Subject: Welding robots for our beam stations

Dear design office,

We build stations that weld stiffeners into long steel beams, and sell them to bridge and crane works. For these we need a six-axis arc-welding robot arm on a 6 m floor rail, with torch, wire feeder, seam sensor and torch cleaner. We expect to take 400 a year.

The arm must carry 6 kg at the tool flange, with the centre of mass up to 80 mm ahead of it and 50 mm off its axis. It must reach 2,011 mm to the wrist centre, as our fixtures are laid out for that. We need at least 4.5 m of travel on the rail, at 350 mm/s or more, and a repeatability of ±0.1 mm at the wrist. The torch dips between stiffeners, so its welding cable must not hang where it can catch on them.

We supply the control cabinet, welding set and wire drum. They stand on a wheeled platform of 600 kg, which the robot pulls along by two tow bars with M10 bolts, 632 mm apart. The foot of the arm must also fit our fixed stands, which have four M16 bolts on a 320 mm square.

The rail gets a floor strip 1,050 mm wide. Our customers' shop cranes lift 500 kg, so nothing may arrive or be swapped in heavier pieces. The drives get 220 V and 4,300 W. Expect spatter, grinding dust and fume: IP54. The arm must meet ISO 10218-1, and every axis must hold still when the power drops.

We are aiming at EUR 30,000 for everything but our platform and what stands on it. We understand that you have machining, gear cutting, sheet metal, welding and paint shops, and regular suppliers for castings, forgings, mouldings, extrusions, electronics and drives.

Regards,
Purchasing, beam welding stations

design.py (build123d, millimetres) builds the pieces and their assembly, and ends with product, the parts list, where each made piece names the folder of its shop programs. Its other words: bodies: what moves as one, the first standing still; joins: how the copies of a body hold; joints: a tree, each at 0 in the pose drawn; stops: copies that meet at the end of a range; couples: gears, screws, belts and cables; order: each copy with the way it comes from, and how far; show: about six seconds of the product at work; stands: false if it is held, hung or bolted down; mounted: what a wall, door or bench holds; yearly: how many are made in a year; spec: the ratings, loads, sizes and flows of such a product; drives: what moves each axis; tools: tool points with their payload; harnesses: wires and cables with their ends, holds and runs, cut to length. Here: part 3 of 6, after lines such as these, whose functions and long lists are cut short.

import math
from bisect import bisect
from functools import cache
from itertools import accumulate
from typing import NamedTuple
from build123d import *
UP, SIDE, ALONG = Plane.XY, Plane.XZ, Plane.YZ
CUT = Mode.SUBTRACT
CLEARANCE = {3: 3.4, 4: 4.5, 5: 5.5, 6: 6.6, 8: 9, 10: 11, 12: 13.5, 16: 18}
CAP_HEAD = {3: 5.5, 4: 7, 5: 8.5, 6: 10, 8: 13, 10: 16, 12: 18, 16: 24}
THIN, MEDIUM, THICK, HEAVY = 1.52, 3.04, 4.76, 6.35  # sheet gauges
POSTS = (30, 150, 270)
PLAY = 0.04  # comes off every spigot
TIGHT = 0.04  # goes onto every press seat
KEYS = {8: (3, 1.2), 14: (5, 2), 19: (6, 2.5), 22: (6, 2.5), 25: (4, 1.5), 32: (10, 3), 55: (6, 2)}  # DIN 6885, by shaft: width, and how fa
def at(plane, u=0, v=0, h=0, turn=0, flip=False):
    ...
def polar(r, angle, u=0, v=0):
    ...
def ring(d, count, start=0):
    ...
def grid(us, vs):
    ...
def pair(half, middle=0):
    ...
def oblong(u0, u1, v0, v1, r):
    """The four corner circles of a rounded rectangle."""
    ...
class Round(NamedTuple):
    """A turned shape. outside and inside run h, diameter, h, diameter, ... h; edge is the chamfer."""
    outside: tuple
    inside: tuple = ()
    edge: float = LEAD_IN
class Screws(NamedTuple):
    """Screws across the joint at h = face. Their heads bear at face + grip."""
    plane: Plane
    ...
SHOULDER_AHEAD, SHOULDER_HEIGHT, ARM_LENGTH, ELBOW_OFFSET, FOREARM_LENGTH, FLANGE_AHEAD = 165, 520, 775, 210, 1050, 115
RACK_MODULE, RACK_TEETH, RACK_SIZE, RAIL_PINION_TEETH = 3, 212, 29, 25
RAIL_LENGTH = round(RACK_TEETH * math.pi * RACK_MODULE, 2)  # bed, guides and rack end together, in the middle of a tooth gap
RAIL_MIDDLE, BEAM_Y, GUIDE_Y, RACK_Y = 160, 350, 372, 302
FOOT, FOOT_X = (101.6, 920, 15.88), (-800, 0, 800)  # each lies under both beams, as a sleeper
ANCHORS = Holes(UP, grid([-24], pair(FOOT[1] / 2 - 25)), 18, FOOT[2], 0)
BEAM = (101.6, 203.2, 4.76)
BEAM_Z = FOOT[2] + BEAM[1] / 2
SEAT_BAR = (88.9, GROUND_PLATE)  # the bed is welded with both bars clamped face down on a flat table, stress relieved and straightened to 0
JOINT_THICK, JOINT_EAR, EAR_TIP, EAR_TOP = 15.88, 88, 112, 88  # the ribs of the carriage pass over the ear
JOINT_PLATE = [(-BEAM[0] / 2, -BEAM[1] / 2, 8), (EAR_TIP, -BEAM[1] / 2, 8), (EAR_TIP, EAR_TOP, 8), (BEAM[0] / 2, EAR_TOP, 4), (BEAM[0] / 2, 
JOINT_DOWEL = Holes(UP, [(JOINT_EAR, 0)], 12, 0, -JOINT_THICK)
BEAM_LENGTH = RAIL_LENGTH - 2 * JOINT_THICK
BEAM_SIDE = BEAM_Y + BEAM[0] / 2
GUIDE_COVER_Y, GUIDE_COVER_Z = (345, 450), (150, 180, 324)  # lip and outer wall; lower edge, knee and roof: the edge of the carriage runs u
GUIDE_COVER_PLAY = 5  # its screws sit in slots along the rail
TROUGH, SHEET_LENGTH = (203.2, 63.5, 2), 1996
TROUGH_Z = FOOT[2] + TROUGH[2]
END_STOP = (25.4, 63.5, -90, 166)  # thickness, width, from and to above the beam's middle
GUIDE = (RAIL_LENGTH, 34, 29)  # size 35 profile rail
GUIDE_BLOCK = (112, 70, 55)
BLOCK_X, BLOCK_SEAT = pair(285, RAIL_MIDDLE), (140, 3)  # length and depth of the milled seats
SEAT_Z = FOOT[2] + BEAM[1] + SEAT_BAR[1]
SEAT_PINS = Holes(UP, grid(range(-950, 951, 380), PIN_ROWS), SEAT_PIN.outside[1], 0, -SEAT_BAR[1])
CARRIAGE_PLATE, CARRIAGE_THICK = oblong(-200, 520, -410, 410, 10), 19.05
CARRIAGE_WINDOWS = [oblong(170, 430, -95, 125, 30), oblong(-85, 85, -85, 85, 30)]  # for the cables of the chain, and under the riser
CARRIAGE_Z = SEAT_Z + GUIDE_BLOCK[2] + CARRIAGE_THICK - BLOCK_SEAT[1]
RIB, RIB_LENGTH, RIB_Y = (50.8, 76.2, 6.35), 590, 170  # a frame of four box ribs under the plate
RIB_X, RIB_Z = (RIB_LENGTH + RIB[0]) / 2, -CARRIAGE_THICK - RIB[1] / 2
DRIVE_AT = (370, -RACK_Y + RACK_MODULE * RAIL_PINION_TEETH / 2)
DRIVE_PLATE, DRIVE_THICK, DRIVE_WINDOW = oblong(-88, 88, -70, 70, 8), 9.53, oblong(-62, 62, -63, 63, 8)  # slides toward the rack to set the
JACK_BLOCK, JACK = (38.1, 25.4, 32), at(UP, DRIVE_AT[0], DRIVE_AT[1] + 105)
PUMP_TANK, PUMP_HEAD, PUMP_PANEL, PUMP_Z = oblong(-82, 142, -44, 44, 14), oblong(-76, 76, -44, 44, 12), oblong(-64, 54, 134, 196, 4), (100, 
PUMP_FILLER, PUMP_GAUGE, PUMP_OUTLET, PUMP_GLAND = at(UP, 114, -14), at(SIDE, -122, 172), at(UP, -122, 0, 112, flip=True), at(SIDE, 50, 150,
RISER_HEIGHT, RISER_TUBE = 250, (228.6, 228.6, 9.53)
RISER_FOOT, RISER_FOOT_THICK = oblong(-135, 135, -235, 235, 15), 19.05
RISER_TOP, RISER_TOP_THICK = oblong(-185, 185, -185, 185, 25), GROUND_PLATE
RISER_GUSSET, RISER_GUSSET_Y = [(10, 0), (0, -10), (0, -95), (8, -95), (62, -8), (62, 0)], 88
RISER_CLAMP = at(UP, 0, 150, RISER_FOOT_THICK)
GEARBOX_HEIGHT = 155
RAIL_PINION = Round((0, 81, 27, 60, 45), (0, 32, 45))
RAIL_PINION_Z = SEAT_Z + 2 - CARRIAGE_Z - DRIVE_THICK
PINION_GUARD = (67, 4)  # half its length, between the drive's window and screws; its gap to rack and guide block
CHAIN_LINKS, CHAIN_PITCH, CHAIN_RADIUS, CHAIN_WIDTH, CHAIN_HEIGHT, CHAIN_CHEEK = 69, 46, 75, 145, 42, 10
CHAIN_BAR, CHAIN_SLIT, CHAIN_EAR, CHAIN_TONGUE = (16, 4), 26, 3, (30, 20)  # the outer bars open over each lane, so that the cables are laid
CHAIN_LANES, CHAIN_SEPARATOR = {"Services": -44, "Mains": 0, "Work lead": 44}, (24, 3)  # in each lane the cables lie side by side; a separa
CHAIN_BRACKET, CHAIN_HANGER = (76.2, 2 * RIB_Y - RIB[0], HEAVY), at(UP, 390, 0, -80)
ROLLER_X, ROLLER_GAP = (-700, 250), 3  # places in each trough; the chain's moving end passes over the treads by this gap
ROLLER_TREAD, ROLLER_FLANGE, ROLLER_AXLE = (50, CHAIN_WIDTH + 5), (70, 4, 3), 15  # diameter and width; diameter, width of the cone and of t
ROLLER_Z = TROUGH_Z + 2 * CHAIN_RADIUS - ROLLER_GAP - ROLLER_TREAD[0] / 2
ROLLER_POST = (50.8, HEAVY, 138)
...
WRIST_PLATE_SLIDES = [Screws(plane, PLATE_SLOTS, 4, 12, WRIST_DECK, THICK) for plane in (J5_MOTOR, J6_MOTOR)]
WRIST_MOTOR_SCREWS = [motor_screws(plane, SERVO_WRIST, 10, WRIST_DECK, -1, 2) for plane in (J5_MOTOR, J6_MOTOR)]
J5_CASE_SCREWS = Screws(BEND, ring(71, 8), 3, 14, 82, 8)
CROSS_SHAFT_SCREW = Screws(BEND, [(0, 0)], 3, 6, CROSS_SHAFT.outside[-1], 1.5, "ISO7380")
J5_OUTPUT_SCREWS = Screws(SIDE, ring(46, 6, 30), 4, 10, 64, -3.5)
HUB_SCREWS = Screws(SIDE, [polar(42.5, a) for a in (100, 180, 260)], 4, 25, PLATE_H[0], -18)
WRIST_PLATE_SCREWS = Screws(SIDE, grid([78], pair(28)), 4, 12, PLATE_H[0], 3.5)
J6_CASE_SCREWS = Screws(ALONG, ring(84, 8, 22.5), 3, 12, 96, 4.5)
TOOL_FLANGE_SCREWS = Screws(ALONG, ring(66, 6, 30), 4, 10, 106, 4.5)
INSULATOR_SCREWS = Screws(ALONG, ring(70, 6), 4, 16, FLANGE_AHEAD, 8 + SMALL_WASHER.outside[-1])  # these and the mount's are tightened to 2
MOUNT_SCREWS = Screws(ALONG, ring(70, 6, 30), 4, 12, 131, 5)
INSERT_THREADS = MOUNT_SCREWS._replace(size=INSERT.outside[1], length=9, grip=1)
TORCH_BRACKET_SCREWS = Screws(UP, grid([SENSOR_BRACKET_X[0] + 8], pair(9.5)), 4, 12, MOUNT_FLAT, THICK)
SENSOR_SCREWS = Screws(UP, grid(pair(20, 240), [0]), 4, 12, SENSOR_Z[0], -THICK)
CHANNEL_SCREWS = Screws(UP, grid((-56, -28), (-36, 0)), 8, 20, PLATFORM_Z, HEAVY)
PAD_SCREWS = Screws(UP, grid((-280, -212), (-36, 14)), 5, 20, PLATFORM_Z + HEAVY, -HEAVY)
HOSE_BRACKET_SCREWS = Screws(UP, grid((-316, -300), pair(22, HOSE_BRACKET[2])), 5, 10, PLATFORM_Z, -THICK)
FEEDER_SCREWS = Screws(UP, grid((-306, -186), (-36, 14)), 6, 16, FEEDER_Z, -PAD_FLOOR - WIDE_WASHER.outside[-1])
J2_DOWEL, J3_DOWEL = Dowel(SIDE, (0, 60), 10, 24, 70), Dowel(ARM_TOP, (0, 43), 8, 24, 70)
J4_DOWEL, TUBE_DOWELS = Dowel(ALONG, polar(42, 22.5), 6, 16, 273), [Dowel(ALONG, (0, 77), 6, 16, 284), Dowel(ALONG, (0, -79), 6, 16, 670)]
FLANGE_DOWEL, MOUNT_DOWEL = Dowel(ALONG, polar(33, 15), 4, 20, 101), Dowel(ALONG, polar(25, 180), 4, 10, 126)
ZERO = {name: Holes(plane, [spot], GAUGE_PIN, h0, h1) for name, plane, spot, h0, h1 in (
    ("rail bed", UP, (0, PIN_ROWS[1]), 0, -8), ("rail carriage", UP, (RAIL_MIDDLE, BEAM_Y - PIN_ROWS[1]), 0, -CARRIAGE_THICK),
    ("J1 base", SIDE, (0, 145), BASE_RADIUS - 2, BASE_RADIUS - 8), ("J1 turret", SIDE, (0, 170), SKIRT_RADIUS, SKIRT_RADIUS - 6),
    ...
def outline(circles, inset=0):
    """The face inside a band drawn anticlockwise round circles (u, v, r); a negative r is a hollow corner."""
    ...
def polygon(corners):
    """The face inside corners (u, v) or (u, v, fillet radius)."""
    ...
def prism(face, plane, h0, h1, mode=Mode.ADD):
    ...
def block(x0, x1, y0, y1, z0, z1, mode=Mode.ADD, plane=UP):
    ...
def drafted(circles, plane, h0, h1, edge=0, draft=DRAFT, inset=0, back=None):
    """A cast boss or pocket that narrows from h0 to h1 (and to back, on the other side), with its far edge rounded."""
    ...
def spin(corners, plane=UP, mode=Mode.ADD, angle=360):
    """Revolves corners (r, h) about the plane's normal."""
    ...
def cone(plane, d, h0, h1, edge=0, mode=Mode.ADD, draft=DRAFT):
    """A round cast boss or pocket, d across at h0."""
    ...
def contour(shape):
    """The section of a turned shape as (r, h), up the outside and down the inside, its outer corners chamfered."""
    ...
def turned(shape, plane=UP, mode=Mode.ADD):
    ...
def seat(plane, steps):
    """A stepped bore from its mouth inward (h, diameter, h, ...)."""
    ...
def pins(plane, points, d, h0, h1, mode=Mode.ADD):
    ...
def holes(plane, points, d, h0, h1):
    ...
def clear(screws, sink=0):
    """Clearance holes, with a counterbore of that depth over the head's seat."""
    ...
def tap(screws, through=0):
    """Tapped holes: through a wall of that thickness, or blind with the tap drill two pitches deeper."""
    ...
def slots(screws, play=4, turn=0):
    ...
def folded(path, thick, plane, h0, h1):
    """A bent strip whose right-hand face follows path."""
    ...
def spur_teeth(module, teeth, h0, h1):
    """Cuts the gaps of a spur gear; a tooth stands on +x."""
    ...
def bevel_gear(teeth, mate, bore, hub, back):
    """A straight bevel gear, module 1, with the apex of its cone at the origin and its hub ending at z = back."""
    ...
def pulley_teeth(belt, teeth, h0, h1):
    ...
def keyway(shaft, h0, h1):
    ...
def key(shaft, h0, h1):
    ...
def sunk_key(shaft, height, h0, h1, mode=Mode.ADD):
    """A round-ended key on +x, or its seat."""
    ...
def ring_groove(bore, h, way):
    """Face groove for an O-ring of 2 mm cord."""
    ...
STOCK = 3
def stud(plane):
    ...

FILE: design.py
# ======== Rail, carriage and riser

def make_rail_foot():
    with BuildPart() as foot:
        block(*pair(FOOT[0] / 2), *pair(FOOT[1] / 2), 0, FOOT[2])
        holes(*ANCHORS)
        tap(LEVELLING_SCREWS, FOOT[2])
        tap(TROUGH_SCREWS, FOOT[2])
    return foot.part


def box_section(section, length):
    wide, high, wall = section
    with BuildPart() as tube:
        with BuildSketch(Plane.YZ):
            RectangleRounded(wide, high, 2 * wall)
            RectangleRounded(wide - 2 * wall, high - 2 * wall, wall, mode=CUT)
        extrude(amount=length / 2, both=True)
    return tube.part


BEAM_THREADS = GUIDE_COVER_SCREWS.on(at(SIDE, 0, -BEAM_Z, -BEAM_Y))


def make_rail_beam():
    with BuildPart() as beam:
        add(box_section(BEAM, BEAM_LENGTH))
        tap(BEAM_THREADS, BEAM[2])
    return beam.part


def make_riser_tube():
    return box_section(RISER_TUBE, RISER_HEIGHT - RISER_FOOT_THICK - RISER_TOP_THICK)


SEAT_BAR_THREADS = [GUIDE_SCREWS.on(at(UP, 0, BEAM_Y - GUIDE_Y)), RACK_SCREWS.on(at(UP, 0, BEAM_Y - RACK_Y))]


def make_seat_bar():
    with BuildPart() as bar:
        block(*pair(RAIL_LENGTH / 2), *pair(SEAT_BAR[0] / 2), -SEAT_BAR[1], 0)
        holes(*SEAT_PINS)
        holes(*ZERO["rail bed"])
        for screws in SEAT_BAR_THREADS:
            tap(screws, SEAT_BAR[1])
    return bar.part


def make_guide_cover():
    (lip, wall), (edge, knee, roof) = GUIDE_COVER_Y, GUIDE_COVER_Z
    with BuildPart() as cover:
        folded([(-BEAM_SIDE, edge), (-BEAM_SIDE, knee), (-wall, knee + wall - BEAM_SIDE), (-wall, roof), (-lip, roof)], THIN, ALONG, *pair(SHEET_LENGTH / 2))
        for u, v in GUIDE_COVER_SCREWS.points:
            prism(outline([(x, v, CLEARANCE[GUIDE_COVER_SCREWS.size] / 2) for x in pair(GUIDE_COVER_PLAY / 2, u)]), SIDE, BEAM_SIDE, BEAM_SIDE + THIN, CUT)
    return cover.part


def both_sides(screws, x=0):
    return [screws.on(Plane(Pos(x, 0, 0) * Rot(0, 0, turn) * screws.plane.location)) for turn in (0, 180)]


TROUGH_WALL_HOLES = [screws for x in ROLLER_X for screws in both_sides(ROLLER_POST_SCREWS, x)]


def make_chain_trough():
    wide, high, wall = TROUGH
    with BuildPart() as trough:
        block(*pair(SHEET_LENGTH / 2), *pair(wide / 2), FOOT[2], FOOT[2] + high)
        block(*pair(SHEET_LENGTH / 2), *pair(wide / 2 - wall), TROUGH_Z, FOOT[2] + high, CUT)
        for x in FOOT_X:
            clear(TROUGH_SCREWS.on(at(UP, x)))
        for screws in TROUGH_WALL_HOLES:
            clear(screws)
    return trough.part


def make_roller_post():
    wide, thick, high = ROLLER_POST
    with BuildPart() as post:
        block(*pair(wide / 2), TROUGH_Z, TROUGH_Z + high, ROLLER_POST_Y, ROLLER_POST_Y + thick, plane=SIDE)
        tap(ROLLER_POST_SCREWS, thick)
        clear(ROLLER_AXLE_SCREW)
    return post.part


def make_chain_bracket():
    wide, length, thick = CHAIN_BRACKET
    with BuildPart() as bracket:
        block(*pair(wide / 2), *pair(length / 2), 0, thick)
        clear(CHAIN_SCREWS.on(UP))
    return bracket.part


def make_joint_plate():
    with BuildPart() as plate:
        prism(polygon(JOINT_PLATE), UP, -JOINT_THICK, 0)
        clear(END_STOP_SCREWS.on(at(UP, JOINT_EAR)))
        holes(*JOINT_DOWEL)
    return plate.part

STOP_FACE = at(ALONG, 0, CARRIAGE_Z + RIB_Z - BEAM_Z, flip=True)


def make_end_stop():
    thick, wide, low, high = END_STOP
    with BuildPart() as stop:
        block(0, thick, *pair(wide / 2), low, high)
        for screws in (stud(STOP_FACE), END_STOP_SCREWS):
            tap(screws, thick)
    return stop.part


BLOCK_PLANES = [at(UP, x, y, BLOCK_SEAT[1] - CARRIAGE_THICK) for y in pair(GUIDE_Y) for x in BLOCK_X]
BLOCK_SIDE = GUIDE_Y - GUIDE_BLOCK[1] / 2  # the blocks on the rack's side lie against their seats' edge; the others find their own place
BLOCK_SEATS = [oblong(*pair(BLOCK_SEAT[0] / 2, x), *across, 10) for across in ((-425, -BLOCK_SIDE), (BLOCK_SIDE - 2, 425)) for x in BLOCK_X]
CARRIAGE_THREADS = (RISER_SCREWS, LUBRICATOR_SCREWS, RACK_NOZZLE, DRIVE_SCREWS, STATION_THREADS)


def make_carriage_plate():
    with BuildPart() as plate:
        prism(outline(CARRIAGE_PLATE), UP, -CARRIAGE_THICK, 0)
        prism(outline(DRIVE_WINDOW), DRIVE_SCREWS.plane, -CARRIAGE_THICK, 0, CUT)
        for window in CARRIAGE_WINDOWS:
            prism(outline(window), UP, -CARRIAGE_THICK, 0, CUT)
        for rim, plane in zip(BLOCK_SEATS, BLOCK_PLANES):
            prism(outline(rim), UP, -CARRIAGE_THICK, plane.origin.Z, CUT)
            clear(BLOCK_SCREWS.on(plane))
        for screws in CARRIAGE_THREADS:
            tap(screws, CARRIAGE_THICK)
        for screws in EDGE_CLAMP_SCREWS:
            tap(screws)
        holes(*ZERO["rail carriage"])
    return plate.part


def make_carriage_rib():
    return box_section(RIB, RIB_LENGTH)


def make_pinion_guard():
    """A trough round the pinion, from the rib to the rack; its two walls also reach over the rack."""
    half, gap = PINION_GUARD
    (rear, front), top, low = pair(half, DRIVE_AT[0]), -CARRIAGE_THICK, -CARRIAGE_THICK - RIB[1]
    near, far = RIB_Y + RIB[0] / 2, BLOCK_SIDE - gap
    with BuildPart() as guard:
        folded([(rear, top), (rear, low), (front, low), (front, top)], MEDIUM, SIDE, near, far)
        block(rear - 1, front + 1, -far - 1, RACK_MODULE + gap - RACK_Y, low - 1, SEAT_Z + RACK_SIZE + gap - CARRIAGE_Z, CUT)
    return guard.part


def make_drive_plate():
    with BuildPart() as plate:
        prism(outline(DRIVE_PLATE), UP, 0, DRIVE_THICK)
        seat(UP, (DRIVE_THICK, SERVO_J1.pilot, 0))
        clear(GEARBOX_SCREWS.on(UP.offset(DRIVE_THICK)))
        slots(DRIVE_SCREWS, turn=90)
    return plate.part


def make_jack_block():
    wide, thick, high = JACK_BLOCK
    with BuildPart() as jack:
        block(*pair(wide / 2), -thick, 0, 0, high)
        tap(JACK_SCREW, thick)
    return jack.part


def make_riser_gusset():
    with BuildPart() as gusset:
        prism(polygon(RISER_GUSSET), SIDE, *pair(HEAVY / 2))
    return gusset.part


def make_riser_foot():
    with BuildPart() as plate:
        prism(outline(RISER_FOOT), UP, 0, RISER_FOOT_THICK)
        holes(UP, [(0, 0)], 150, 0, RISER_FOOT_THICK)  # vent
        clear(RISER_SCREWS)
        tap(clamp_screws(RISER_CLAMP, SMALL_BUNDLE))
    return plate.part


def make_riser_top():
    with BuildPart() as plate:
        prism(outline(RISER_TOP), UP, -RISER_TOP_THICK, 0)
        holes(UP, [(0, 0)], 150, -RISER_TOP_THICK, 0)  # vent
        holes(UP, DOWELS, DOWEL, -RISER_TOP_THICK, 0)
        tap(BASE_BOLTS, RISER_TOP_THICK)
    return plate.part


def make_outrigger_beam():
    with BuildPart() as beam:
        add(box_section(OUTRIGGER, OUTRIGGER_LENGTH))
        for plane in OUTRIGGER_CLAMPS:
            tap(clamp_screws(plane, SMALL_BUNDLE), OUTRIGGER[2])
    return beam.part


def make_outrigger_cap():
    wide, high, wall = OUTRIGGER
    with BuildPart() as cap:
        prism(outline(oblong(*pair(wide / 2), *pair(high / 2), 2 * wall), 2), UP, 0, MEDIUM)
    return cap.part


def make_outrigger_post():
    with BuildPart() as post:
        with Locations((POST_HEIGHT, 0, 0)):
            add(box_section(OUTRIGGER_POST, 2 * POST_HEIGHT))
        split(bisect_by=Plane(Pos(POST_HEIGHT, 0, 0) * Rot(0, 90 - CLEANER_TILT, 0)), keep=Keep.BOTTOM)
    return post.part


def make_cleaner_plate():
    with BuildPart() as plate:
        prism(outline(CLEANER_PLATE), UP, -CLEANER_PLATE_THICK, 0)
        clear(CLEANER_SCREWS)
    return plate.part


# ======== Gears, pulleys, shafts and flanges

def plain(shape):
    with BuildPart() as piece:
        turned(shape)
    return piece.part


def keyed_pinion(shape, module, teeth):
    with BuildPart() as pinion:
        turned(shape)
        spur_teeth(module, teeth, *shape.outside[0:3:2])
        keyway(shape.inside[1], *shape.inside[::2])
    return pinion.part


def make_rail_pinion():
    return keyed_pinion(RAIL_PINION, RACK_MODULE, RAIL_PINION_TEETH)


def make_j1_pinion():
    return keyed_pinion(J1_PINION, J1_MODULE, J1_TEETH[0])


def make_centre_gear():
    with BuildPart() as gear:
        turned(CENTRE_GEAR)
        spur_teeth(J1_MODULE, J1_TEETH[1], *CENTRE_GEAR.outside[4:7:2])
        clear(CENTRE_GEAR_SCREWS, 7)
    return gear.part


def make_j1_stop_pin():
    return plain(STOP_PIN)


def make_cable_tube():
    with BuildPart() as tube:
        turned(CABLE_TUBE)
        clear(CABLE_TUBE_SCREWS)
    return tube.part


def set_screw(shaft, h, size, length):
    """A set screw that bears on the key, which carries the torque."""
    return Screws(at(ALONG, 0, h), [(0, 0)], size, length, shaft / 2 + KEYS[shaft][1], length, "ISO4026")


WRIST_SET_SCREW, J4_MOTOR_SET_SCREW, J4_SET_SCREW = set_screw(8, 3.5, 3, 5), set_screw(14, 4.2, 4, 6), set_screw(55, J4_SET_H, 4, 5)


def pulley(shape, belt, teeth, screw=None):
    rim = shape.outside.index(belt.diameter(teeth))
    with BuildPart() as wheel:
        turned(shape)
        pulley_teeth(belt, teeth, shape.outside[rim - 1], shape.outside[rim + 1])
        keyway(round(shape.inside[1]), *shape.inside[::2])
        if screw:
            holes(screw.plane, screw.points, screw.size, 0, 40)
    return wheel.part


def make_j4_pulley():
    return pulley(J4_PULLEY, J4_BELT, J4_BELT.driven, J4_SET_SCREW)


def make_j4_motor_pulley():
    return pulley(J4_MOTOR_PULLEY, J4_BELT, J4_BELT.driver, J4_MOTOR_SET_SCREW)


def make_wrist_pulley():
    return pulley(WRIST_PULLEY, J5_BELT, J5_BELT.driver, WRIST_SET_SCREW)


def make_j4_pulley_ring():
    return plain(J4_PULLEY_RING)


def make_wrist_pulley_ring():
    return plain(WRIST_PULLEY_RING)


def make_j5_pulley():
    return pulley(J5_PULLEY, J5_BELT, J5_BELT.driven)


def make_cross_pulley():
    return pulley(CROSS_PULLEY, J6_BELT, J6_BELT.driven)


def make_j4_shaft():
    with BuildPart() as shaft:
        turned(J4_SHAFT)
        sunk_key(*J4_KEY, CUT)
        clear(J4_SHAFT_SCREWS.on(UP))
    return shaft.part


J4_FLANGE_DOWELS = [J4_DOWEL.hole(J4_FLANGE.outside[0], J4_DOWEL.h + J4_DOWEL.length + 0.5, UP), TUBE_DOWELS[0].hole(TUBE_H[0], J4_FLANGE.outside[0], UP)]


def make_j4_flange():
    with BuildPart() as flange:
        turned(J4_FLANGE)
        clear(J4_OUTPUT_SCREWS.on(UP))
        tap(TUBE_REAR_SCREWS.on(UP), TUBE_H[0] - J4_FLANGE.outside[0])
        for drilled in (*J4_FLANGE_DOWELS, ZERO["J4 flange"]):
            holes(*drilled)
    return flange.part


def make_guide_tube():
    return plain(GUIDE_TUBE)


def make_cross_shaft():
    with BuildPart() as shaft:
        turned(CROSS_SHAFT)
        sunk_key(*CROSS_KEY, CUT)
        tap(CROSS_SHAFT_SCREW.on(UP))
    return shaft.part


def make_pinion_shaft():
    return plain(PINION_SHAFT)


def wrist_gear(k):
    with BuildPart() as gear:
        turned(SPUR_GEARS[k])
        spur_teeth(1, SPUR_TEETH[k], *SPUR_GEARS[k].outside[::2])
    return gear.part


def make_cross_gear():
    return wrist_gear(0)


def make_lay_gear():
    return wrist_gear(1)


def make_wrist_plate():
    with BuildPart() as plate:
        prism(outline(WRIST_PLATE), UP, *PLATE_H)
        seat(UP, PLATE_PILOT)
        seat(at(UP, LAYSHAFT.origin.X), PLATE_SEAT)
        holes(UP, WRIST_DOWELS, WRIST_DOWEL, PLATE_H[0], WRIST_DOWEL_H[1] + 0.5)
        holes(*ZERO["J5 plate"])
        clear(J5_OUTPUT_SCREWS.on(UP), 5)
        clear(WRIST_PLATE_SCREWS.on(UP), 5)
        tap(HUB_SCREWS.on(UP), PLATE_H[1] - PLATE_H[0])
    return plate.part


def make_tool_flange():
    with BuildPart() as flange:
        turned(TOOL_FLANGE)
        clear(TOOL_FLANGE_SCREWS.on(UP), 5)
        tap(INSULATOR_SCREWS.on(UP), FLANGE_AHEAD - TOOL_FLANGE_SCREWS.face)
        holes(*FLANGE_DOWEL.hole(FLANGE_AHEAD, TOOL_FLANGE_SCREWS.face, UP))
        holes(*ZERO["J6 flange"])
    return flange.part


def make_torch_liner():
    mouth, bore, _ = TORCH_LINER.inside
    with BuildPart() as liner:
        spin([*contour(TORCH_LINER)[:-2], (bore / 2, mouth, LINER_BELL)])
    return liner.part


WASHER_SEAT = INSULATOR_SCREWS.face + INSULATOR_SCREWS.grip - SMALL_WASHER.outside[-1]
DISC_DOWELS = [FLANGE_DOWEL.hole(FLANGE_AHEAD, 122, UP), MOUNT_DOWEL.hole(MOUNT_SCREWS.face, 125, UP)]


def make_insulating_disc():
    with BuildPart() as disc:
        turned(INSULATOR)
        clear(INSULATOR_SCREWS.on(UP))
        holes(UP, INSULATOR_SCREWS.points, WASHER_SINK, WASHER_SEAT, MOUNT_SCREWS.face)
        tap(INSERT_THREADS.on(UP))
        for drilled in DISC_DOWELS:
            holes(*drilled)
    return disc.part


def make_feeder_pad():
    with BuildPart() as pad:
        prism(outline(FEEDER_PAD), UP, FEEDER_Z - FEEDER_PAD_THICK, FEEDER_Z)
        clear(FEEDER_SCREWS)
        holes(UP, FEEDER_SCREWS.points, PAD_SINK, FEEDER_Z - FEEDER_PAD_THICK, FEEDER_Z - PAD_FLOOR)
        tap(PAD_SCREWS)
    return pad.part


# ======== Cast boxes: open toward z = 0, where they lie on a gasket, with a screw flange at each end

def box_rim(box, flange=0):
    return oblong(*pair(box[0] / 2 + flange), *pair(box[1] / 2), BOX_CORNER)


def box_body(box):
    with BuildPart() as shell:
        add(drafted(box_rim(box), UP, -STOCK, box[2] + 2, edge=4))
        add(drafted(box_rim(box, box[3]), UP, -STOCK, BOX_FLANGE + 1))
    return shell.part


def box_room(box, bosses=()):
    with BuildPart() as room:
        add(drafted(box_rim(box), UP, -STOCK, box[2] - BOX_WALL, edge=3, inset=BOX_WALL))
        for u, v, d, h in bosses:
            cone(at(UP, u, v), d, box[2], h - 1.5, mode=CUT)
    return room.part


def cast_box(box, screws, bosses=(), pads=()):
    with BuildPart() as shell:
        add(box_body(box))
        add(box_room(box, [*bosses, *pads]), mode=CUT)
        for h0, h1 in ((-STOCK, GASKET), (box[2], box[2] + STOCK)):
            prism(outline(box_rim(box, box[3]), -1), UP, h0, h1, CUT)
        for u, v, d, h in bosses:
            holes(UP, [(u, v)], d + 2, h - 2, h)
        clear(screws.on(UP))
        holes(UP, screws.points, BOX_SPOT, BOX_FLANGE, BOX_FLANGE + 2)
    return shell.part


BOX_BOSSES = [*((u, v, 10, BOARD_H) for u, v in BOARD_HOLES), (BOX_EARTH_BOSS.origin.X, BOX_EARTH_BOSS.origin.Y, 14, BOX_EARTH_BOSS.origin.Z)]
SOCKET_PADS = [(u + x, y, 10, BOARD_H) for u, span in zip(SOCKET_U, SOCKET_SPANS) for x, y in socket_screws(span).points]  # keep the screw holes blind
SOCKET_WINDOWS = [oblong(*pair(SOCKET_WINDOW / 2, u), *pair(span / 2 - 8.5), 4) for u, span in zip(SOCKET_U, SOCKET_SPANS)]


def make_connector_box():
    top = CONNECTOR_BOX[2]
    with BuildPart() as box:
        add(cast_box(CONNECTOR_BOX, CONNECTOR_BOX_SCREWS, BOX_BOSSES, SOCKET_PADS))
        tap(BOARD_SCREWS.on(UP))
        tap(BOX_EARTH_SCREW)
        for u, span, window in zip(SOCKET_U, SOCKET_SPANS, SOCKET_WINDOWS):
            prism(outline(window), UP, top - BOX_WALL, top, CUT)
            tap(socket_screws(span, at(UP, u)))
    return box.part


def make_outlet_box():
    with BuildPart() as box:
        add(cast_box(OUTLET_BOX, OUTLET_BOX_SCREWS))
        holes(OUTLET, [(0, 0)], OUTLET_SOCKET[2], 0, 2)
        holes(OUTLET, [(0, 0)], OUTLET_SOCKET[0], 0, -BOX_WALL - 1)
    return box.part


def gasket(box, screws):
    with BuildPart() as sheet:
        prism(outline(box_rim(box, box[3])), UP, 0, GASKET)
        prism(outline(box_rim(box), BOX_WALL), UP, 0, GASKET, CUT)
        clear(screws.on(UP))
    return sheet.part


def make_connector_gasket():
    return gasket(CONNECTOR_BOX, CONNECTOR_BOX_SCREWS)


def make_outlet_gasket():
    return gasket(OUTLET_BOX, OUTLET_BOX_SCREWS)


# ======== Sheet

COVER_PATH = [(-200, LOW_DECK), (DECK_STEP[0], LOW_DECK), (DECK_STEP[1], HIGH_DECK), (40, HIGH_DECK)]


def make_turret_cover():
    rear, front = COVER_PATH[0][0], COVER_PATH[-1][0]
    with BuildPart() as cover:
        folded(COVER_PATH, THIN, SIDE, -122, 162)
        prism(polygon([(rear, -162, 25), (front, -162, 8), (front, 122, 8), (-135, 122, 60), (-180, 88, 60), (rear, 20, 30)]), UP, 340, 410, Mode.INTERSECT)
        ramp = Plane(Pos(DECK_STEP[0], 0, LOW_DECK) * Rot(0, -math.degrees(math.atan2(HIGH_DECK - LOW_DECK, DECK_STEP[1] - DECK_STEP[0])), 0))
        prism(outline(oblong(HOOD[0] + 8, DECK_STEP[0] + 20, HOOD[2] + 8, HOOD[3] - 8, 4)), UP, 340, 410, CUT)
        prism(outline(oblong(5, 55, HOOD[2] + 8, HOOD[3] - 8, 4)), ramp, -5, 5, CUT)
        clear(LOW_COVER_SCREWS)
        clear(HIGH_COVER_SCREWS)
    return cover.part


def make_turret_hood():
    rear, front, right, left, top = HOOD
    foot, relief = LOW_DECK + THIN, 2 * THIN + 1
    with BuildPart() as hood:
        folded([(left, foot), (left, top), (right, top), (right, foot)], THIN, ALONG, rear + relief, front)
        folded([(rear + relief, top), (rear, top), (rear, foot)], THIN, SIDE, -left + relief, -right - relief)
        block(rear, rear + THIN, right + THIN + 0.3, left - THIN - 0.3, foot, top - relief)
        for y in (right, left - THIN):
            block(rear + THIN, rear + relief, y, y + THIN, foot, top - relief)
        prism(polygon([(DECK_STEP[0] - 1.2, foot), (DECK_STEP[1] - 1.2, HIGH_DECK + THIN), (front, HIGH_DECK + THIN), (front, foot)]), SIDE, -20, 110, CUT)
        holes(*HOOD_VENTS)
    return hood.part


def make_cable_bracket():
    with BuildPart() as bracket:
        folded([(0, 62), (0, 26), (26, 0), (60, 0)], THICK, SIDE, -9, 9)
        clear(BRACKET_SCREWS)
    return bracket.part


def make_base_bracket():
    (wide, top, tip), back, low = BASE_BRACKET, BASE_LUG.origin.X - THICK, BASE_CLAMP.origin.Z
    with BuildPart() as bracket:
        folded([(back, top), (back, low), (tip, low)], THICK, SIDE, *pair(wide / 2))
        clear(BASE_BRACKET_SCREWS)
        tap(clamp_screws(BASE_CLAMP, MAIN_BUNDLE), THICK)
    return bracket.part


def make_hose_bracket():
    front, rear, y, wide, leg, slope = HOSE_BRACKET
    with BuildPart() as bracket:
        folded([(front, PLATFORM_Z), (rear, PLATFORM_Z), polar(leg, -slope, rear, PLATFORM_Z)], THICK, SIDE, *pair(wide / 2, -y))
        clear(HOSE_BRACKET_SCREWS)
        tap(clamp_screws(HOSE_PACK_CLAMP, HOSE_BUNDLE), THICK)
    return bracket.part


def make_elbow_bracket():
    tongue, riser, heel = BRACKET_REACH
    with BuildPart() as bracket:
        folded([(tongue, BRACKET_RISE), (riser, BRACKET_RISE), (riser, 0), (heel, 0)], THICK, SIDE, *pair(BRACKET_WIDTH / 2))
        clear(ELBOW_BRACKET_SCREWS.on(UP))
    return bracket.part


def make_feeder_channel():
    rear, front, right, left, depth = FEEDER_CHANNEL
    top = PLATFORM_Z + HEAVY
    with BuildPart() as channel:
        folded([(left, top - depth), (left, top), (right, top), (right, top - depth)], HEAVY, ALONG, rear, -64)
        prism(polygon([(-100, right + 16), (front, right + 16, 6), (front, left - 16, 6), (-100, left - 16)]), UP, PLATFORM_Z, top)
        clear(CHANNEL_SCREWS)
        clear(PAD_SCREWS)
        tap(HOSE_BRACKET_SCREWS, HEAVY)
    return channel.part


def carrier_washer(axis, screws):
    circle, spread, wide = CARRIER_WASHERS[axis]
    with BuildPart() as washer:
        with BuildSketch():
            SlotArc(Edge.make_circle(circle / 2, start_angle=POSTS[0] - spread, end_angle=POSTS[0] + spread), wide)
        extrude(amount=HEAVY)
        holes(UP, screws.points[:3], CLEARANCE[screws.size], 0, HEAVY)
    return washer.part


def make_j2_washer_plate():
    return carrier_washer("J2", J2_CARRIER_SCREWS)


def make_j3_washer_plate():
    return carrier_washer("J3", J3_CARRIER_SCREWS)


def make_arm_cover():
    with BuildPart() as cover:
        prism(outline(ARM_COVER), SIDE, ARM_FLAT, ARM_FLAT + MEDIUM)
        clear(ARM_COVER_SCREWS)
        for plane in HOSE_CLAMPS:
            clear(clamp_screws(plane, SMALL_BUNDLE, MEDIUM))
    return cover.part


def make_rear_plate():
    with BuildPart() as plate:
        prism(outline(BELT_CASE), ROLL, REAR_PLATE_H, BELT_CASE_H[0])
        seat(ROLL, REAR_BEARING_SEAT)
        clear(REAR_PLATE_SCREWS)
        tap(BRACKET_SCREWS.on(REAR_BRACKET), REAR_PLATE_THICK)
    return plate.part


def motor_plate(circles, servo, slides, screws):
    thick = abs(slides.grip)
    with BuildPart() as plate:
        prism(outline(circles), UP, 0, thick)
        holes(UP, [(0, 0)], servo.pilot + 0.4, 0, thick)
        holes(UP, screws.points, screws.size, 0, thick)
        slots(slides)
    return plate.part


def make_j4_motor_plate():
    return motor_plate(J4_PLATE, SERVO_J4, J4_PLATE_SCREWS, J4_MOTOR_SCREWS)


def make_wrist_motor_plate():
    return motor_plate(MOTOR_PLATE, SERVO_WRIST, WRIST_PLATE_SLIDES[0], WRIST_MOTOR_SCREWS[0])


def make_forearm_cover():
    length, angle = HATCH_COVER
    with BuildPart() as cover:
        spin([(TUBE_RADIUS, -length / 2), (TUBE_RADIUS + THIN, -length / 2), (TUBE_RADIUS + THIN, length / 2), (TUBE_RADIUS, length / 2)], at(ALONG, turn=180 - angle / 2), angle=angle)
        for screws in HATCH_SCREWS:
            clear(screws)
    return cover.part


def make_slot_plate():
    with BuildPart() as plate:
        prism(outline(SLOT_PLATE), SIDE, GUSSET_FACE, GUSSET_FACE + THIN)
        clear(SLOT_PLATE_SCREWS)
    return plate.part


def make_sensor_bracket():
    (heel, knee, toe), top = SENSOR_BRACKET_X, SENSOR_Z[0] - THICK
    with BuildPart() as bracket:
        folded([(heel, MOUNT_FLAT), (knee, MOUNT_FLAT), (knee + top - MOUNT_FLAT, top), (toe, top)], THICK, SIDE, *pair(SENSOR_WIDTH / 2 - 1))
        clear(TORCH_BRACKET_SCREWS)
        clear(SENSOR_SCREWS)
    return bracket.part


def make_encoder_board():
    with BuildPart() as board:
        block(*pair(BOARD[0] / 2), *pair(BOARD[1] / 2), 0, BOARD[2])
        holes(UP, BOARD_HOLES, BOARD_HOLE, 0, BOARD[2])
        holes(at(UP, 0, CELL_Y), CELL_PEGS, CELL_PEG, 0, BOARD[2])
    return board.part

# ======== Bought: servo motors. The face is at z = 0, the shaft points to +z, the sockets stand on +x

def servo_section(servo, z0, z1):
    half, screw = servo.frame * 0.47, servo.circle / 8 ** 0.5 - CAP_HEAD[servo.screw] / 2 - 0.6
    prism(outline(oblong(-half, half, -half, half, 1)), UP, z0, z1)
    for turn in range(0, 360, 90):
        prism(outline(oblong(screw, half + 20, screw, half + 20, CAP_HEAD[servo.screw] / 2)), at(UP, turn=turn), z0, z1, CUT)


def servo_sockets(servo):
    """The power and the signal socket's seat for the plug; on the smallest motor, where its moulded-in leads come out."""
    high = SOCKET_HEIGHT - SOCKET_THREAD if servo.frame > 100 else 3
    return [at(ALONG, 0, -z, servo.frame * 0.47 + high) for z in (servo.stator - servo.frame / 6, servo.stator + servo.brake / 2)]


def servo_plugs(servo):
    return (POWER_PLUG, SIGNAL_PLUG) if servo.frame > 100 else (SMALL_PLUG, SMALL_PLUG)


def servo_socket(servo, k):
    plane, (thread, width, _, _) = servo_sockets(servo)[k], servo_plugs(servo)[k]
    if servo is SERVO_WRIST:
        block(-5, 5, -6, 6, -4, 0, plane=plane)
    else:
        prism(outline(oblong(*pair(width / 2 + 1), *pair(width / 2 + 1), 3)), plane, -7, 0)
        pins(plane, [(0, 0)], thread, 0, SOCKET_THREAD)


@cache
def make_stator(servo):
    half, cut = servo.frame / 2, servo.frame * 0.07
    with BuildPart() as stator:
        servo_section(servo, -servo.stator, -servo.flange)
        prism(outline(oblong(-half, half, -half, half, cut)), UP, -servo.flange, 0)
        turned(Round((-1, servo.pilot - PLAY, servo.pilot_height)))
        servo_socket(servo, 0)
        turned(Round((-servo.stator, servo.frame * 0.5 + 1, -servo.flange, rotor_neck(servo) + 0.1, servo.pilot_height), edge=0), mode=CUT)
        holes(UP, ring(servo.circle, 4, 45), CLEARANCE[servo.screw], -servo.flange, 0)
        if servo.frame > 100:
            ring_groove(servo.pilot + 4, 0, -1)
    return stator.part


def rotor_neck(servo):
    return servo.shaft + (8 if servo.frame > 100 else 2)


@cache
def make_brake(servo):
    with BuildPart() as brake:
        servo_section(servo, -servo.stator - servo.brake, -servo.stator)
        chamfer(brake.edges().group_by(Axis.Z)[0], 0.8)
        servo_socket(servo, 1)
        holes(UP, [(0, 0)], servo.shaft + 0.1, -servo.stator - servo.brake, -servo.stator)
    return brake.part


@cache
def make_encoder(servo):
    back = -servo.stator - servo.brake
    with BuildPart() as encoder:
        cone(UP, servo.cap, back, back - servo.cap_length, edge=servo.cap / 16, draft=2)
        holes(UP, [(0, 0)], servo.cap * 0.6 + 2, back, back - servo.cap_length * 0.6)
    return encoder.part


def shaft_thread(end, size=6):
    return Screws(UP, [(0, 0)], size, 2 * size + 4, end, 1)


@cache
def make_rotor(servo):
    back, shoulder = -servo.stator - servo.brake, servo.pilot_height + 1 - (servo.frame < 100)
    with BuildPart() as rotor:
        turned(Round((back - 9, servo.cap * 0.6, back - 7, servo.shaft, -servo.stator + 0.3, servo.frame * 0.5, -servo.flange - 0.3, rotor_neck(servo), shoulder, servo.shaft, servo.shaft_length)))
        key(servo.shaft, shoulder + 2, servo.shaft_length - 2)
        if servo.frame > 100:
            tap(shaft_thread(servo.shaft_length))
    return rotor.part


@cache
def make_plug(size):
    thread, width, high, length = size
    with BuildPart() as plug:
        turned(Round((0, width, 14, width - 3, high + width / 2), (0, thread, SOCKET_THREAD + 1), 0.5))
        turned(Round((0, width - 6, length - 10, width - 3, length), edge=1), at(ALONG, 0, high))
    return plug.part


# ======== Bought: reducers, each as case, output and input

def unit_part(shape, tapped=(), passed=(), sunk=0, grooves=(), keyed=False, dowel=None, key_span=None):
    with BuildPart() as part:
        turned(shape)
        for screws in tapped:
            tap(screws.on(UP), screws.depth)
        for screws in passed:
            clear(screws.on(UP), sunk)
        for groove in grooves:
            ring_groove(*groove)
        if dowel:
            holes(*dowel.hole(dowel.h - 1, dowel.h + dowel.length, UP))
        if key_span:
            key(shape.outside[1], *key_span)
            holes(UP, [(0, 0)], shape.inside[1], *key_span)
        if keyed:
            keyway(shape.inside[1], *shape.inside[0:3:2])
    return part.part


J1_RING, J2_RING, J3_RING = (170, 108, 1), (145, ARM_SEAT, -1), (106, ARM_SEAT, -1)  # O-ring bore, face, side of the groove
TUBE_RING = (65, *J1_RING[1:])  # shuts the J1 grease room at the flange of the cable tube
CASE_RINGS = {"J1": (204, J1_CASE_SEAT[0], -1), "J2": (188, J2_CASE_SEAT[2], 1), "J3": (135, J3_CASE_SEAT[2], 1)}
REDUCER_PARTS = {
    "J1 carrier": dict(shape=J1_CARRIER, tapped=[J1_CARRIER_SCREWS, CABLE_TUBE_SCREWS], grooves=[J1_RING, TUBE_RING]),
    "J1 case": dict(shape=J1_CASE, passed=[J1_CASE_SCREWS], grooves=[CASE_RINGS["J1"]]),
    "J1 input sleeve": dict(shape=J1_SLEEVE, tapped=[CENTRE_GEAR_SCREWS]),
    "J2 case": dict(shape=J2_CASE, passed=[J2_CASE_SCREWS], grooves=[CASE_RINGS["J2"]]),
    "J2 carrier": dict(shape=J2_CARRIER, tapped=[J2_CARRIER_SCREWS], grooves=[J2_RING], dowel=J2_DOWEL),
    "J2 input gear": dict(shape=J2_INPUT, keyed=True),
    "J3 case": dict(shape=J3_CASE, passed=[J3_CASE_SCREWS], grooves=[CASE_RINGS["J3"]]),
    "J3 carrier": dict(shape=J3_CARRIER, tapped=[J3_CARRIER_SCREWS], grooves=[J3_RING], dowel=J3_DOWEL),
    "J3 input gear": dict(shape=J3_INPUT, keyed=True),
    "J4 circular spline": dict(shape=J4_CASE, passed=[J4_CASE_SCREWS]),
    "J4 flexspline": dict(shape=J4_OUTPUT, tapped=[J4_OUTPUT_SCREWS], dowel=J4_DOWEL),
    "J4 wave generator": dict(shape=J4_GENERATOR, tapped=[J4_SHAFT_SCREWS]),
    "J5 circular spline": dict(shape=J5_CASE, passed=[J5_CASE_SCREWS]),
    "J5 flexspline": dict(shape=J5_OUTPUT, tapped=[J5_OUTPUT_SCREWS]),
    "J5 wave generator": dict(shape=J5_GENERATOR, key_span=J5_PULLEY.inside[::2]),
    "J6 circular spline": dict(shape=J6_CASE, passed=[J6_CASE_SCREWS], sunk=4),
    "J6 flexspline": dict(shape=J6_OUTPUT, tapped=[TOOL_FLANGE_SCREWS], dowel=FLANGE_DOWEL),
    "J6 wave generator": dict(shape=J6_GENERATOR),
    "Rail gearbox sun": dict(shape=Round((7, 40, 44), (7, 22, 36)), keyed=True),
}


def reducer(name):
    return unit_part(**REDUCER_PARTS[name])


def make_rail_gearbox_case():
    with BuildPart() as case:
        pins(UP, [(0, 0)], 118, 0, GEARBOX_HEIGHT)
        pins(UP, [(0, 0)], SERVO_J1.pilot, -6, 0)
        for z in (0, GEARBOX_HEIGHT - 18):
            prism(outline(oblong(-65, 65, -65, 65, 9)), UP, z, z + 18)
        turned(Round((-6, 45.2, 0, 80.2, GEARBOX_HEIGHT - 44.2, 40.2, GEARBOX_HEIGHT - 6.5, SERVO_J1.pilot, GEARBOX_HEIGHT), edge=0), mode=CUT)
        for screws in (GEARBOX_SCREWS, RAIL_MOTOR_SCREWS):
            tap(screws.on(UP), screws.depth)
    return case.part


def make_rail_gearbox_carrier():
    end, shoulder = RAIL_PINION_Z + 1, RAIL_PINION_Z + RAIL_PINION.outside[-1]
    with BuildPart() as carrier:
        turned(Round((end, RAIL_PINION.inside[1], shoulder, 45, 0.2, 80, GEARBOX_HEIGHT - 44.4)))
        key(RAIL_PINION.inside[1], end + 2, shoulder - 2)
        tap(RAIL_PINION_SCREW.on(UP))
    return carrier.part


def make_bevel_pinion():
    with BuildPart() as gear:
        bevel_gear(*BEVEL_TEETH, *BEVEL_HUB)
    return gear.part


def make_bevel_wheel():
    with BuildPart() as gear:
        bevel_gear(*BEVEL_TEETH[::-1], J6_GENERATOR.outside[1] - TIGHT, 54, J6_GENERATOR.outside[2] - LAYSHAFT.origin.X)
    return gear.part


def make_belt(belt):  # its teeth lie in the pulleys' grooves
    wheels = [(0, 0, belt.diameter(belt.driven) / 2), (belt.centres, 0, belt.diameter(belt.driver) / 2)]
    with BuildPart() as band:
        prism(outline(wheels, -0.35 * belt.pitch), UP, *pair(belt.width / 2))
        prism(outline(wheels), UP, *pair(belt.width / 2), CUT)
    return band.part


# ======== Bought: rail parts

def make_guide_rail():
    length, wide, high = GUIDE
    side = [(wide / 2, 0), (wide / 2, 9), (wide / 2 - 4, 13), (wide / 2 - 4, 17), (wide / 2, 21), (wide / 2, high)]
    with BuildPart() as rail:
        prism(polygon(side + [(-u, v) for u, v in side[::-1]]), ALONG, *pair(length / 2))
        clear(GUIDE_SCREWS, high)
    return rail.part


def make_guide_block():
    length, wide, high = GUIDE_BLOCK
    half = GUIDE[1] / 2 + 0.05
    side = [(wide / 2, 0), (wide / 2, 7 - high), (half, 7 - high), (half, 9.05 - high), (half - 4, 13.05 - high), (half - 4, 16.95 - high), (half, 20.95 - high), (half, GUIDE[2] + 0.05 - high)]
    with BuildPart() as runner:
        prism(polygon(side + [(-u, v) for u, v in side[::-1]]), ALONG, *pair(length / 2))
        tap(BLOCK_SCREWS)
    return runner.part


def make_rack():
    pitch, lean, m = math.pi * RACK_MODULE, math.tan(math.radians(20)), RACK_MODULE
    side = [(pitch / 4 + m * lean, m), (pitch / 4 - 1.25 * m * lean, -1.25 * m)]
    gap = [(-u, v) for u, v in side] + side[::-1]
    end = RAIL_LENGTH / 2
    teeth = [(k * pitch + u, v) for k in range(-RACK_TEETH // 2, RACK_TEETH // 2 + 1) for u, v in gap]
    with BuildPart() as rack:
        prism(polygon([(end, -1.25 * m), (end, m - RACK_SIZE), (-end, m - RACK_SIZE), (-end, -1.25 * m), *teeth[2:-2]]), UP, 0, RACK_SIZE)
        clear(RACK_SCREWS, RACK_SIZE - RACK_SCREWS.grip)
    return rack.part


def make_lubricator():
    tank, deck, head, lid = PUMP_Z
    with BuildPart() as pump:
        prism(outline([(u, v, 10) for u, v in LUBRICATOR_SCREWS.points]), UP, 0, LUBRICATOR_SCREWS.grip)
        add(drafted(PUMP_TANK, UP, tank, 0, edge=3))
        prism(outline(PUMP_TANK, -3), UP, tank, deck)
        add(drafted(PUMP_HEAD, UP, deck, head, draft=0.5))
        add(drafted(PUMP_HEAD, UP, head, lid, edge=6, inset=-0.5))
        prism(outline(PUMP_PANEL), SIDE, 41, 46, CUT)
        pins(SIDE, grid(range(-42, 39, 20), [148]), 11, 41, 42.5)  # keys
        turned(Round((deck, 34, 140, 46, 170), edge=3), PUMP_FILLER)
        holes(PUMP_FILLER, ring(49, 12), 6, 140, 170)
        block(PUMP_OUTLET.origin.X - 11, -70, -11, 11, 120, 142)  # outlet block, with the gauge above and the union below
        pins(PUMP_OUTLET, [(0, 0)], 12, 0, -42)
        turned(Round((-12, 50, 14), edge=2), PUMP_GAUGE)
        holes(PUMP_GAUGE, [(0, 0)], 42, 12, 14)
        turned(Round((-90, 24, -74), edge=2), at(ALONG, -8, 186))  # button for a stroke by hand
        turned(Round((-2, 18, 6, 14, 14), edge=1), PUMP_GLAND)
        clear(LUBRICATOR_SCREWS.on(UP))
    return pump.part


CHAIN_OFFSET = CHAIN_HANGER.origin.X - CHAIN_PITCH / 2 - RAIL_MIDDLE
CHAIN_RUN = (CHAIN_LINKS * CHAIN_PITCH - math.pi * CHAIN_RADIUS + CHAIN_OFFSET) / 2


def chain_places(links, inward=0):
    """Places on the chain, so many links from its fixed end: along the trough, round the bend and back."""
    beyond = [k * CHAIN_PITCH - CHAIN_RUN for k in links]
    turns = [min(max(s / CHAIN_RADIUS, 0), math.pi) for s in beyond]
    return Locations(*(Pos(CHAIN_RUN, CHAIN_HEIGHT / 2 + CHAIN_RADIUS) * Rot(0, 0, math.degrees(turn)) * Pos(s - turn * CHAIN_RADIUS, inward - CHAIN_RADIUS) for s, turn in zip(beyond, turns)))


def make_energy_chain():
    half, middle, (bar, thick) = CHAIN_WIDTH / 2, CHAIN_HEIGHT / 2, CHAIN_BAR
    joints, links = range(CHAIN_LINKS), [k + 0.5 for k in range(CHAIN_LINKS)]
    places = chain_places(links).local_locations
    with BuildPart() as frame:  # the cross bars and separators of one link
        with BuildSketch(Plane.ZY):
            with Locations(*grid([0], pair(middle - thick / 2 - 1))):
                Rectangle(CHAIN_WIDTH - 2, thick)
            with Locations(*grid(CHAIN_LANES.values(), [-middle])):
                Rectangle(CHAIN_SLIT, middle, mode=CUT)
            with Locations(*grid(pair(CHAIN_SEPARATOR[0]), [0])):
                Rectangle(CHAIN_SEPARATOR[1], CHAIN_HEIGHT - 2 * thick)
        extrude(amount=bar / 2, both=True)
    with BuildSketch() as cheek:
        with Locations((CHAIN_RUN, middle + CHAIN_RADIUS)):
            Circle(CHAIN_RADIUS + middle)
            Circle(CHAIN_RADIUS - middle, mode=CUT)
        split(bisect_by=ALONG.offset(CHAIN_RUN))
        for x, z in ((-CHAIN_PITCH, 0), (CHAIN_OFFSET, 2 * CHAIN_RADIUS)):
            with Locations((x, z)):
                Rectangle(CHAIN_RUN - x, CHAIN_HEIGHT, align=Align.MIN)
        for edge in pair(middle):
            with chain_places(joints, edge):
                Rectangle(3, 22, mode=CUT)
    with BuildPart() as chain:
        block(*pair(12), *pair(ROLLER_POST_Y - 2), 0, CHAIN_EAR)  # passes between the rollers' posts
        holes(UP, TROUGH_SCREWS.points, CLEARANCE[TROUGH_SCREWS.size], 0, CHAIN_EAR)
        for length, across in ((0, pair(half)), *((CHAIN_TONGUE[0], pair(CHAIN_TONGUE[1] / 2, y)) for y in CHAIN_LANES.values())):  # strain relief
            block(-CHAIN_PITCH - length, bar - CHAIN_PITCH, *across, middle - CHAIN_BUNDLE / 2 - thick, middle - CHAIN_BUNDLE / 2)
        add([SIDE.location * place * frame.part for place in places], clean=False)
        extrude([SIDE.offset(h) * cheek.sketch.face() for h in (-half, half - CHAIN_CHEEK)], CHAIN_CHEEK, dir=SIDE.z_dir)
    return chain.part


CHAIN_DROP = TROUGH_Z + CHAIN_HEIGHT / 2 + 2 * CHAIN_RADIUS - CARRIAGE_Z - CHAIN_HANGER.origin.Z  # from the bracket to the middle of the upper run


def make_chain_end():
    half, reach = CHAIN_WIDTH / 2 + 1, CHAIN_PITCH / 2
    with BuildPart() as link:
        block(*pair(reach), *pair(half + 13), CHAIN_DROP - CHAIN_HEIGHT / 4, 0)  # its cheeks pass over the rollers' flanges
        block(*pair(reach), *pair(half), *pair(CHAIN_HEIGHT / 2 + 1, CHAIN_DROP), CUT)
        for y in CHAIN_LANES.values():  # strain relief
            block(-reach, -reach + 6, *pair(CHAIN_TONGUE[1] / 2, y), CHAIN_DROP + CHAIN_BUNDLE / 2, 0)
            block(-reach - CHAIN_TONGUE[0], -reach, *pair(CHAIN_TONGUE[1] / 2, y), CHAIN_DROP + CHAIN_BUNDLE / 2, CHAIN_DROP + CHAIN_BUNDLE / 2 + CHAIN_BAR[1])
        tap(CHAIN_SCREWS.on(UP))
    return link.part


ROLLER_AXIS, ROLLER_THREADS = at(SIDE, 0, ROLLER_Z), both_sides(ROLLER_AXLE_SCREW)


def make_chain_roller():
    (tread, wide), (flange, lead, rim), bore = ROLLER_TREAD, ROLLER_FLANGE, ROLLER_AXLE + 0.2
    side = [(tread / 2, wide / 2), (flange / 2, wide / 2 + lead), (flange / 2, wide / 2 + lead + rim), (bore / 2, wide / 2 + lead + rim)]
    with BuildPart() as roller:
        spin(side + [(r, -h) for r, h in side[::-1]], ROLLER_AXIS)
    return roller.part


def make_roller_axle():
    shoulder, collar = ROLLER_TREAD[1] / 2 + sum(ROLLER_FLANGE[1:]) + 0.5, ROLLER_AXLE + 5
    with BuildPart() as axle:
        turned(Round((-ROLLER_POST_Y, collar, -shoulder, ROLLER_AXLE, shoulder, collar, ROLLER_POST_Y)), ROLLER_AXIS)
        for screw in ROLLER_THREADS:
            tap(screw)
    return axle.part


# ======== Bought: welding equipment

def make_collision_mount():
    with BuildPart() as mount:
        turned(COLLISION_MOUNT, ALONG)
        clear(MOUNT_SCREWS, 80)
        holes(*MOUNT_DOWEL.hole(MOUNT_SCREWS.face, MOUNT_SCREWS.face + 6))
        block(SENSOR_BRACKET_X[0] - 1, SENSOR_BRACKET_X[1] + 4, *pair(SENSOR_WIDTH / 2), MOUNT_FLAT, 40, CUT)
        tap(TORCH_BRACKET_SCREWS)
        turned(PORT_GLAND, LEAD_PORT)
    return mount.part


def make_torch_body():
    start, end, wide, narrow = TORCH_BODY
    with BuildPart() as torch:
        spin([(0, start), (wide / 2, start), (narrow / 2, end, 4), (0, end)], ALONG)
    return torch.part


def make_torch_nut():
    with BuildPart() as nut:
        turned(TORCH_NUT)
        holes(UP, ring(49, 12), 7, *TORCH_NUT.outside[::2])
    return nut.part


def make_gas_nozzle():
    start, end, wide, narrow = NOZZLE
    with BuildPart() as nozzle:
        spin([(wide / 2 - 2.5, start), (wide / 2, start), (wide / 2, end - 25), (narrow / 2 + 1, end), (narrow / 2 - 0.5, end), (wide / 2 - 2.5, end - 25)])
    return nozzle.part


def make_seam_sensor():
    (_, nose), (low, high), half = SENSOR_X, SENSOR_Z, SENSOR_WIDTH / 2
    with BuildPart() as sensor:
        add(drafted(oblong(*SENSOR_X, *SENSOR_Z, 4), SIDE, -half, half, draft=0))
        fillet(sensor.edges().filter_by(SIDE), 2)
        for window in ((low + 6, low + 24), (high - 18, high - 6)):  # camera and laser
            prism(outline(oblong(*pair(half - 6), *window, 2)), ALONG, nose - 2, nose, CUT)
        turned(Round((-2, SMALL_PLUG[1], 0, SMALL_PLUG[0], SOCKET_THREAD)), SENSOR_SOCKET)
        tap(SENSOR_SCREWS)
    return sensor.part


CLEANER_THREADS = (CLEANER_SCREWS, REAMER_SCREWS, CUTTER_SCREWS)


def make_cleaner_case():
    front, side, top = CLEANER_CASE[0] / 2, CLEANER_CASE[1] / 2, CLEANER_CASE[2]
    with BuildPart() as tray:
        prism(polygon(CLEANER_TRAY), SIDE, *pair(TRAY_WIDTH / 2))
        offset(amount=-2, openings=tray.faces().sort_by(Axis.Z)[-1])
    with BuildPart() as case:
        prism(outline(oblong(-front, front, -side, side, 4)), UP, 0, top)
        prism(outline(oblong(-front, front, -side, side, 4), -1.5), UP, top - 4, top)  # lid
        block(front, front + 2, -side - 2, side + 2, top - 4, top, CUT)
        prism(outline(oblong(-71, 0, 226, 296, 2)), SIDE, side - 1.5, side, CUT)  # window
        pins(SIDE, [*grid((10, 44), (226, 272)), (-29, 108), (-29, 86)], 9, side, side + 3)  # screw heads
        turned(Round((side - 1, 24, side + 4, 16, side + 14), edge=1), at(SIDE, -29, 181))  # test button
        block(front - 1, front + 2, *pair(side - 8), 0, 20)
        block(front, front + 2, *pair(side - 8), CLEANER_TRAY[-1][1], 0)
        add(tray.part)
        prism(outline([(0, 0, 40), (-24, 78, 12)]), BOTTLE, -52, -44)  # holder of the bottle
        holes(BOTTLE, [(0, 0)], BOTTLE_SHAPE.outside[1], -52, -44)
        block(-60, 20, side, side + 32, 40, 120)  # valves
        for plane in (CLEANER_SOCKET, CLEANER_AIR):
            pins(plane, [(0, 0)], 12, 0, 12)
        for screws in CLEANER_THREADS:
            tap(screws)
    return case.part


def make_cleaner_reamer():
    back, top = CLEANER_CASE[0] / 2, CLEANER_CASE[2] + 6
    with BuildPart() as reamer:
        prism(outline(oblong(back, 142, -82, 45, 3)), UP, 110, 245)  # guard of the air motor
        block(back, back + REAMER_SCREWS.grip, -80, 40, 245, top - 20)
        prism(outline(oblong(back, 138, -54, 38, 3)), UP, top - 22, top)  # vice for the nozzle
        prism(outline(oblong(back + 6, 138, -130, -50, 4)), UP, top - 50, top - 2)  # its cylinder
        prism(outline(oblong(-17, 17, -26, 26, 6)), REAMER, top - 22, top, CUT)
        turned(Round((244, 26, 262, 15, 286), edge=1), REAMER)
        turned(Round((top - 1, 8, top + 22), edge=3), at(REAMER, -22, 38))  # pointer for checking the tool point
        pins(SPRAY_INLET, [(0, 0)], 10, 0, 8)
        clear(REAMER_SCREWS)
    return reamer.part


def make_cleaner_cutter():
    side, top = CLEANER_CASE[1] / 2, CLEANER_CASE[2] - 5
    with BuildPart() as cutter:
        prism(outline(oblong(6, 66, side, side + 32, 3)), UP, top - 110, top)
        prism(polygon([(30, top), (36, top - 16), (42, top)]), SIDE, -side - 14, -side - 32, CUT)
        clear(CUTTER_SCREWS)
    return cutter.part


WIRE_LINE = at(ALONG, 5, ELBOW_OFFSET)
FEEDER_SOCKETS = {"wire": (WIRE_LINE, Round((-440, 16, -405, 22, -385, 28, -365), edge=2)), "control": (at(ALONG, -35, 185), Round((-400, 30, -365), edge=2)),
                  "gas": (at(ALONG, -35, 235), Round((-392, 14, -365), edge=2)), "current": (at(ALONG, 10, 160), Round((-395, 34, -365), edge=2))}
FEED_ROLLS = grid((-290, -240), pair(15.2, ELBOW_OFFSET))


def make_feeder_case():
    with BuildPart() as case:
        prism(outline(FEEDER), SIDE, *FEEDER_H)
        prism(outline(FEEDER, 2), SIDE, FEEDER_H[0], FEEDER_H[1] - 2, CUT)
        block(-320, -172, -50, 28, FEEDER_Z, FEEDER_Z + 13)
        for plane, shape in FEEDER_SOCKETS.values():
            turned(shape, plane)
        pins(WIRE_LINE, [(0, 0)], 36, -166, OUTLET_THREAD[2])
        holes(WIRE_LINE, [(0, 0)], OUTLET_THREAD[0], -166, OUTLET_THREAD[2])
        tap(FEEDER_SCREWS, FEEDER_SCREWS.depth)
    return case.part


def make_feeder_door():
    with BuildPart() as door:
        add(drafted(FEEDER, SIDE, FEEDER_H[0], FEEDER_H[0] - 12, edge=3, draft=0))
        prism(outline(FEEDER, 2.5), SIDE, FEEDER_H[0], FEEDER_H[0] - 9, CUT)
        prism(outline(FEEDER_WINDOW), SIDE, FEEDER_H[0], FEEDER_H[0] - 12, CUT)
    return door.part


def make_feeder_window():
    with BuildPart() as pane:
        prism(outline(FEEDER_WINDOW), SIDE, FEEDER_H[0] - 9, FEEDER_H[0] - 11)
    return pane.part
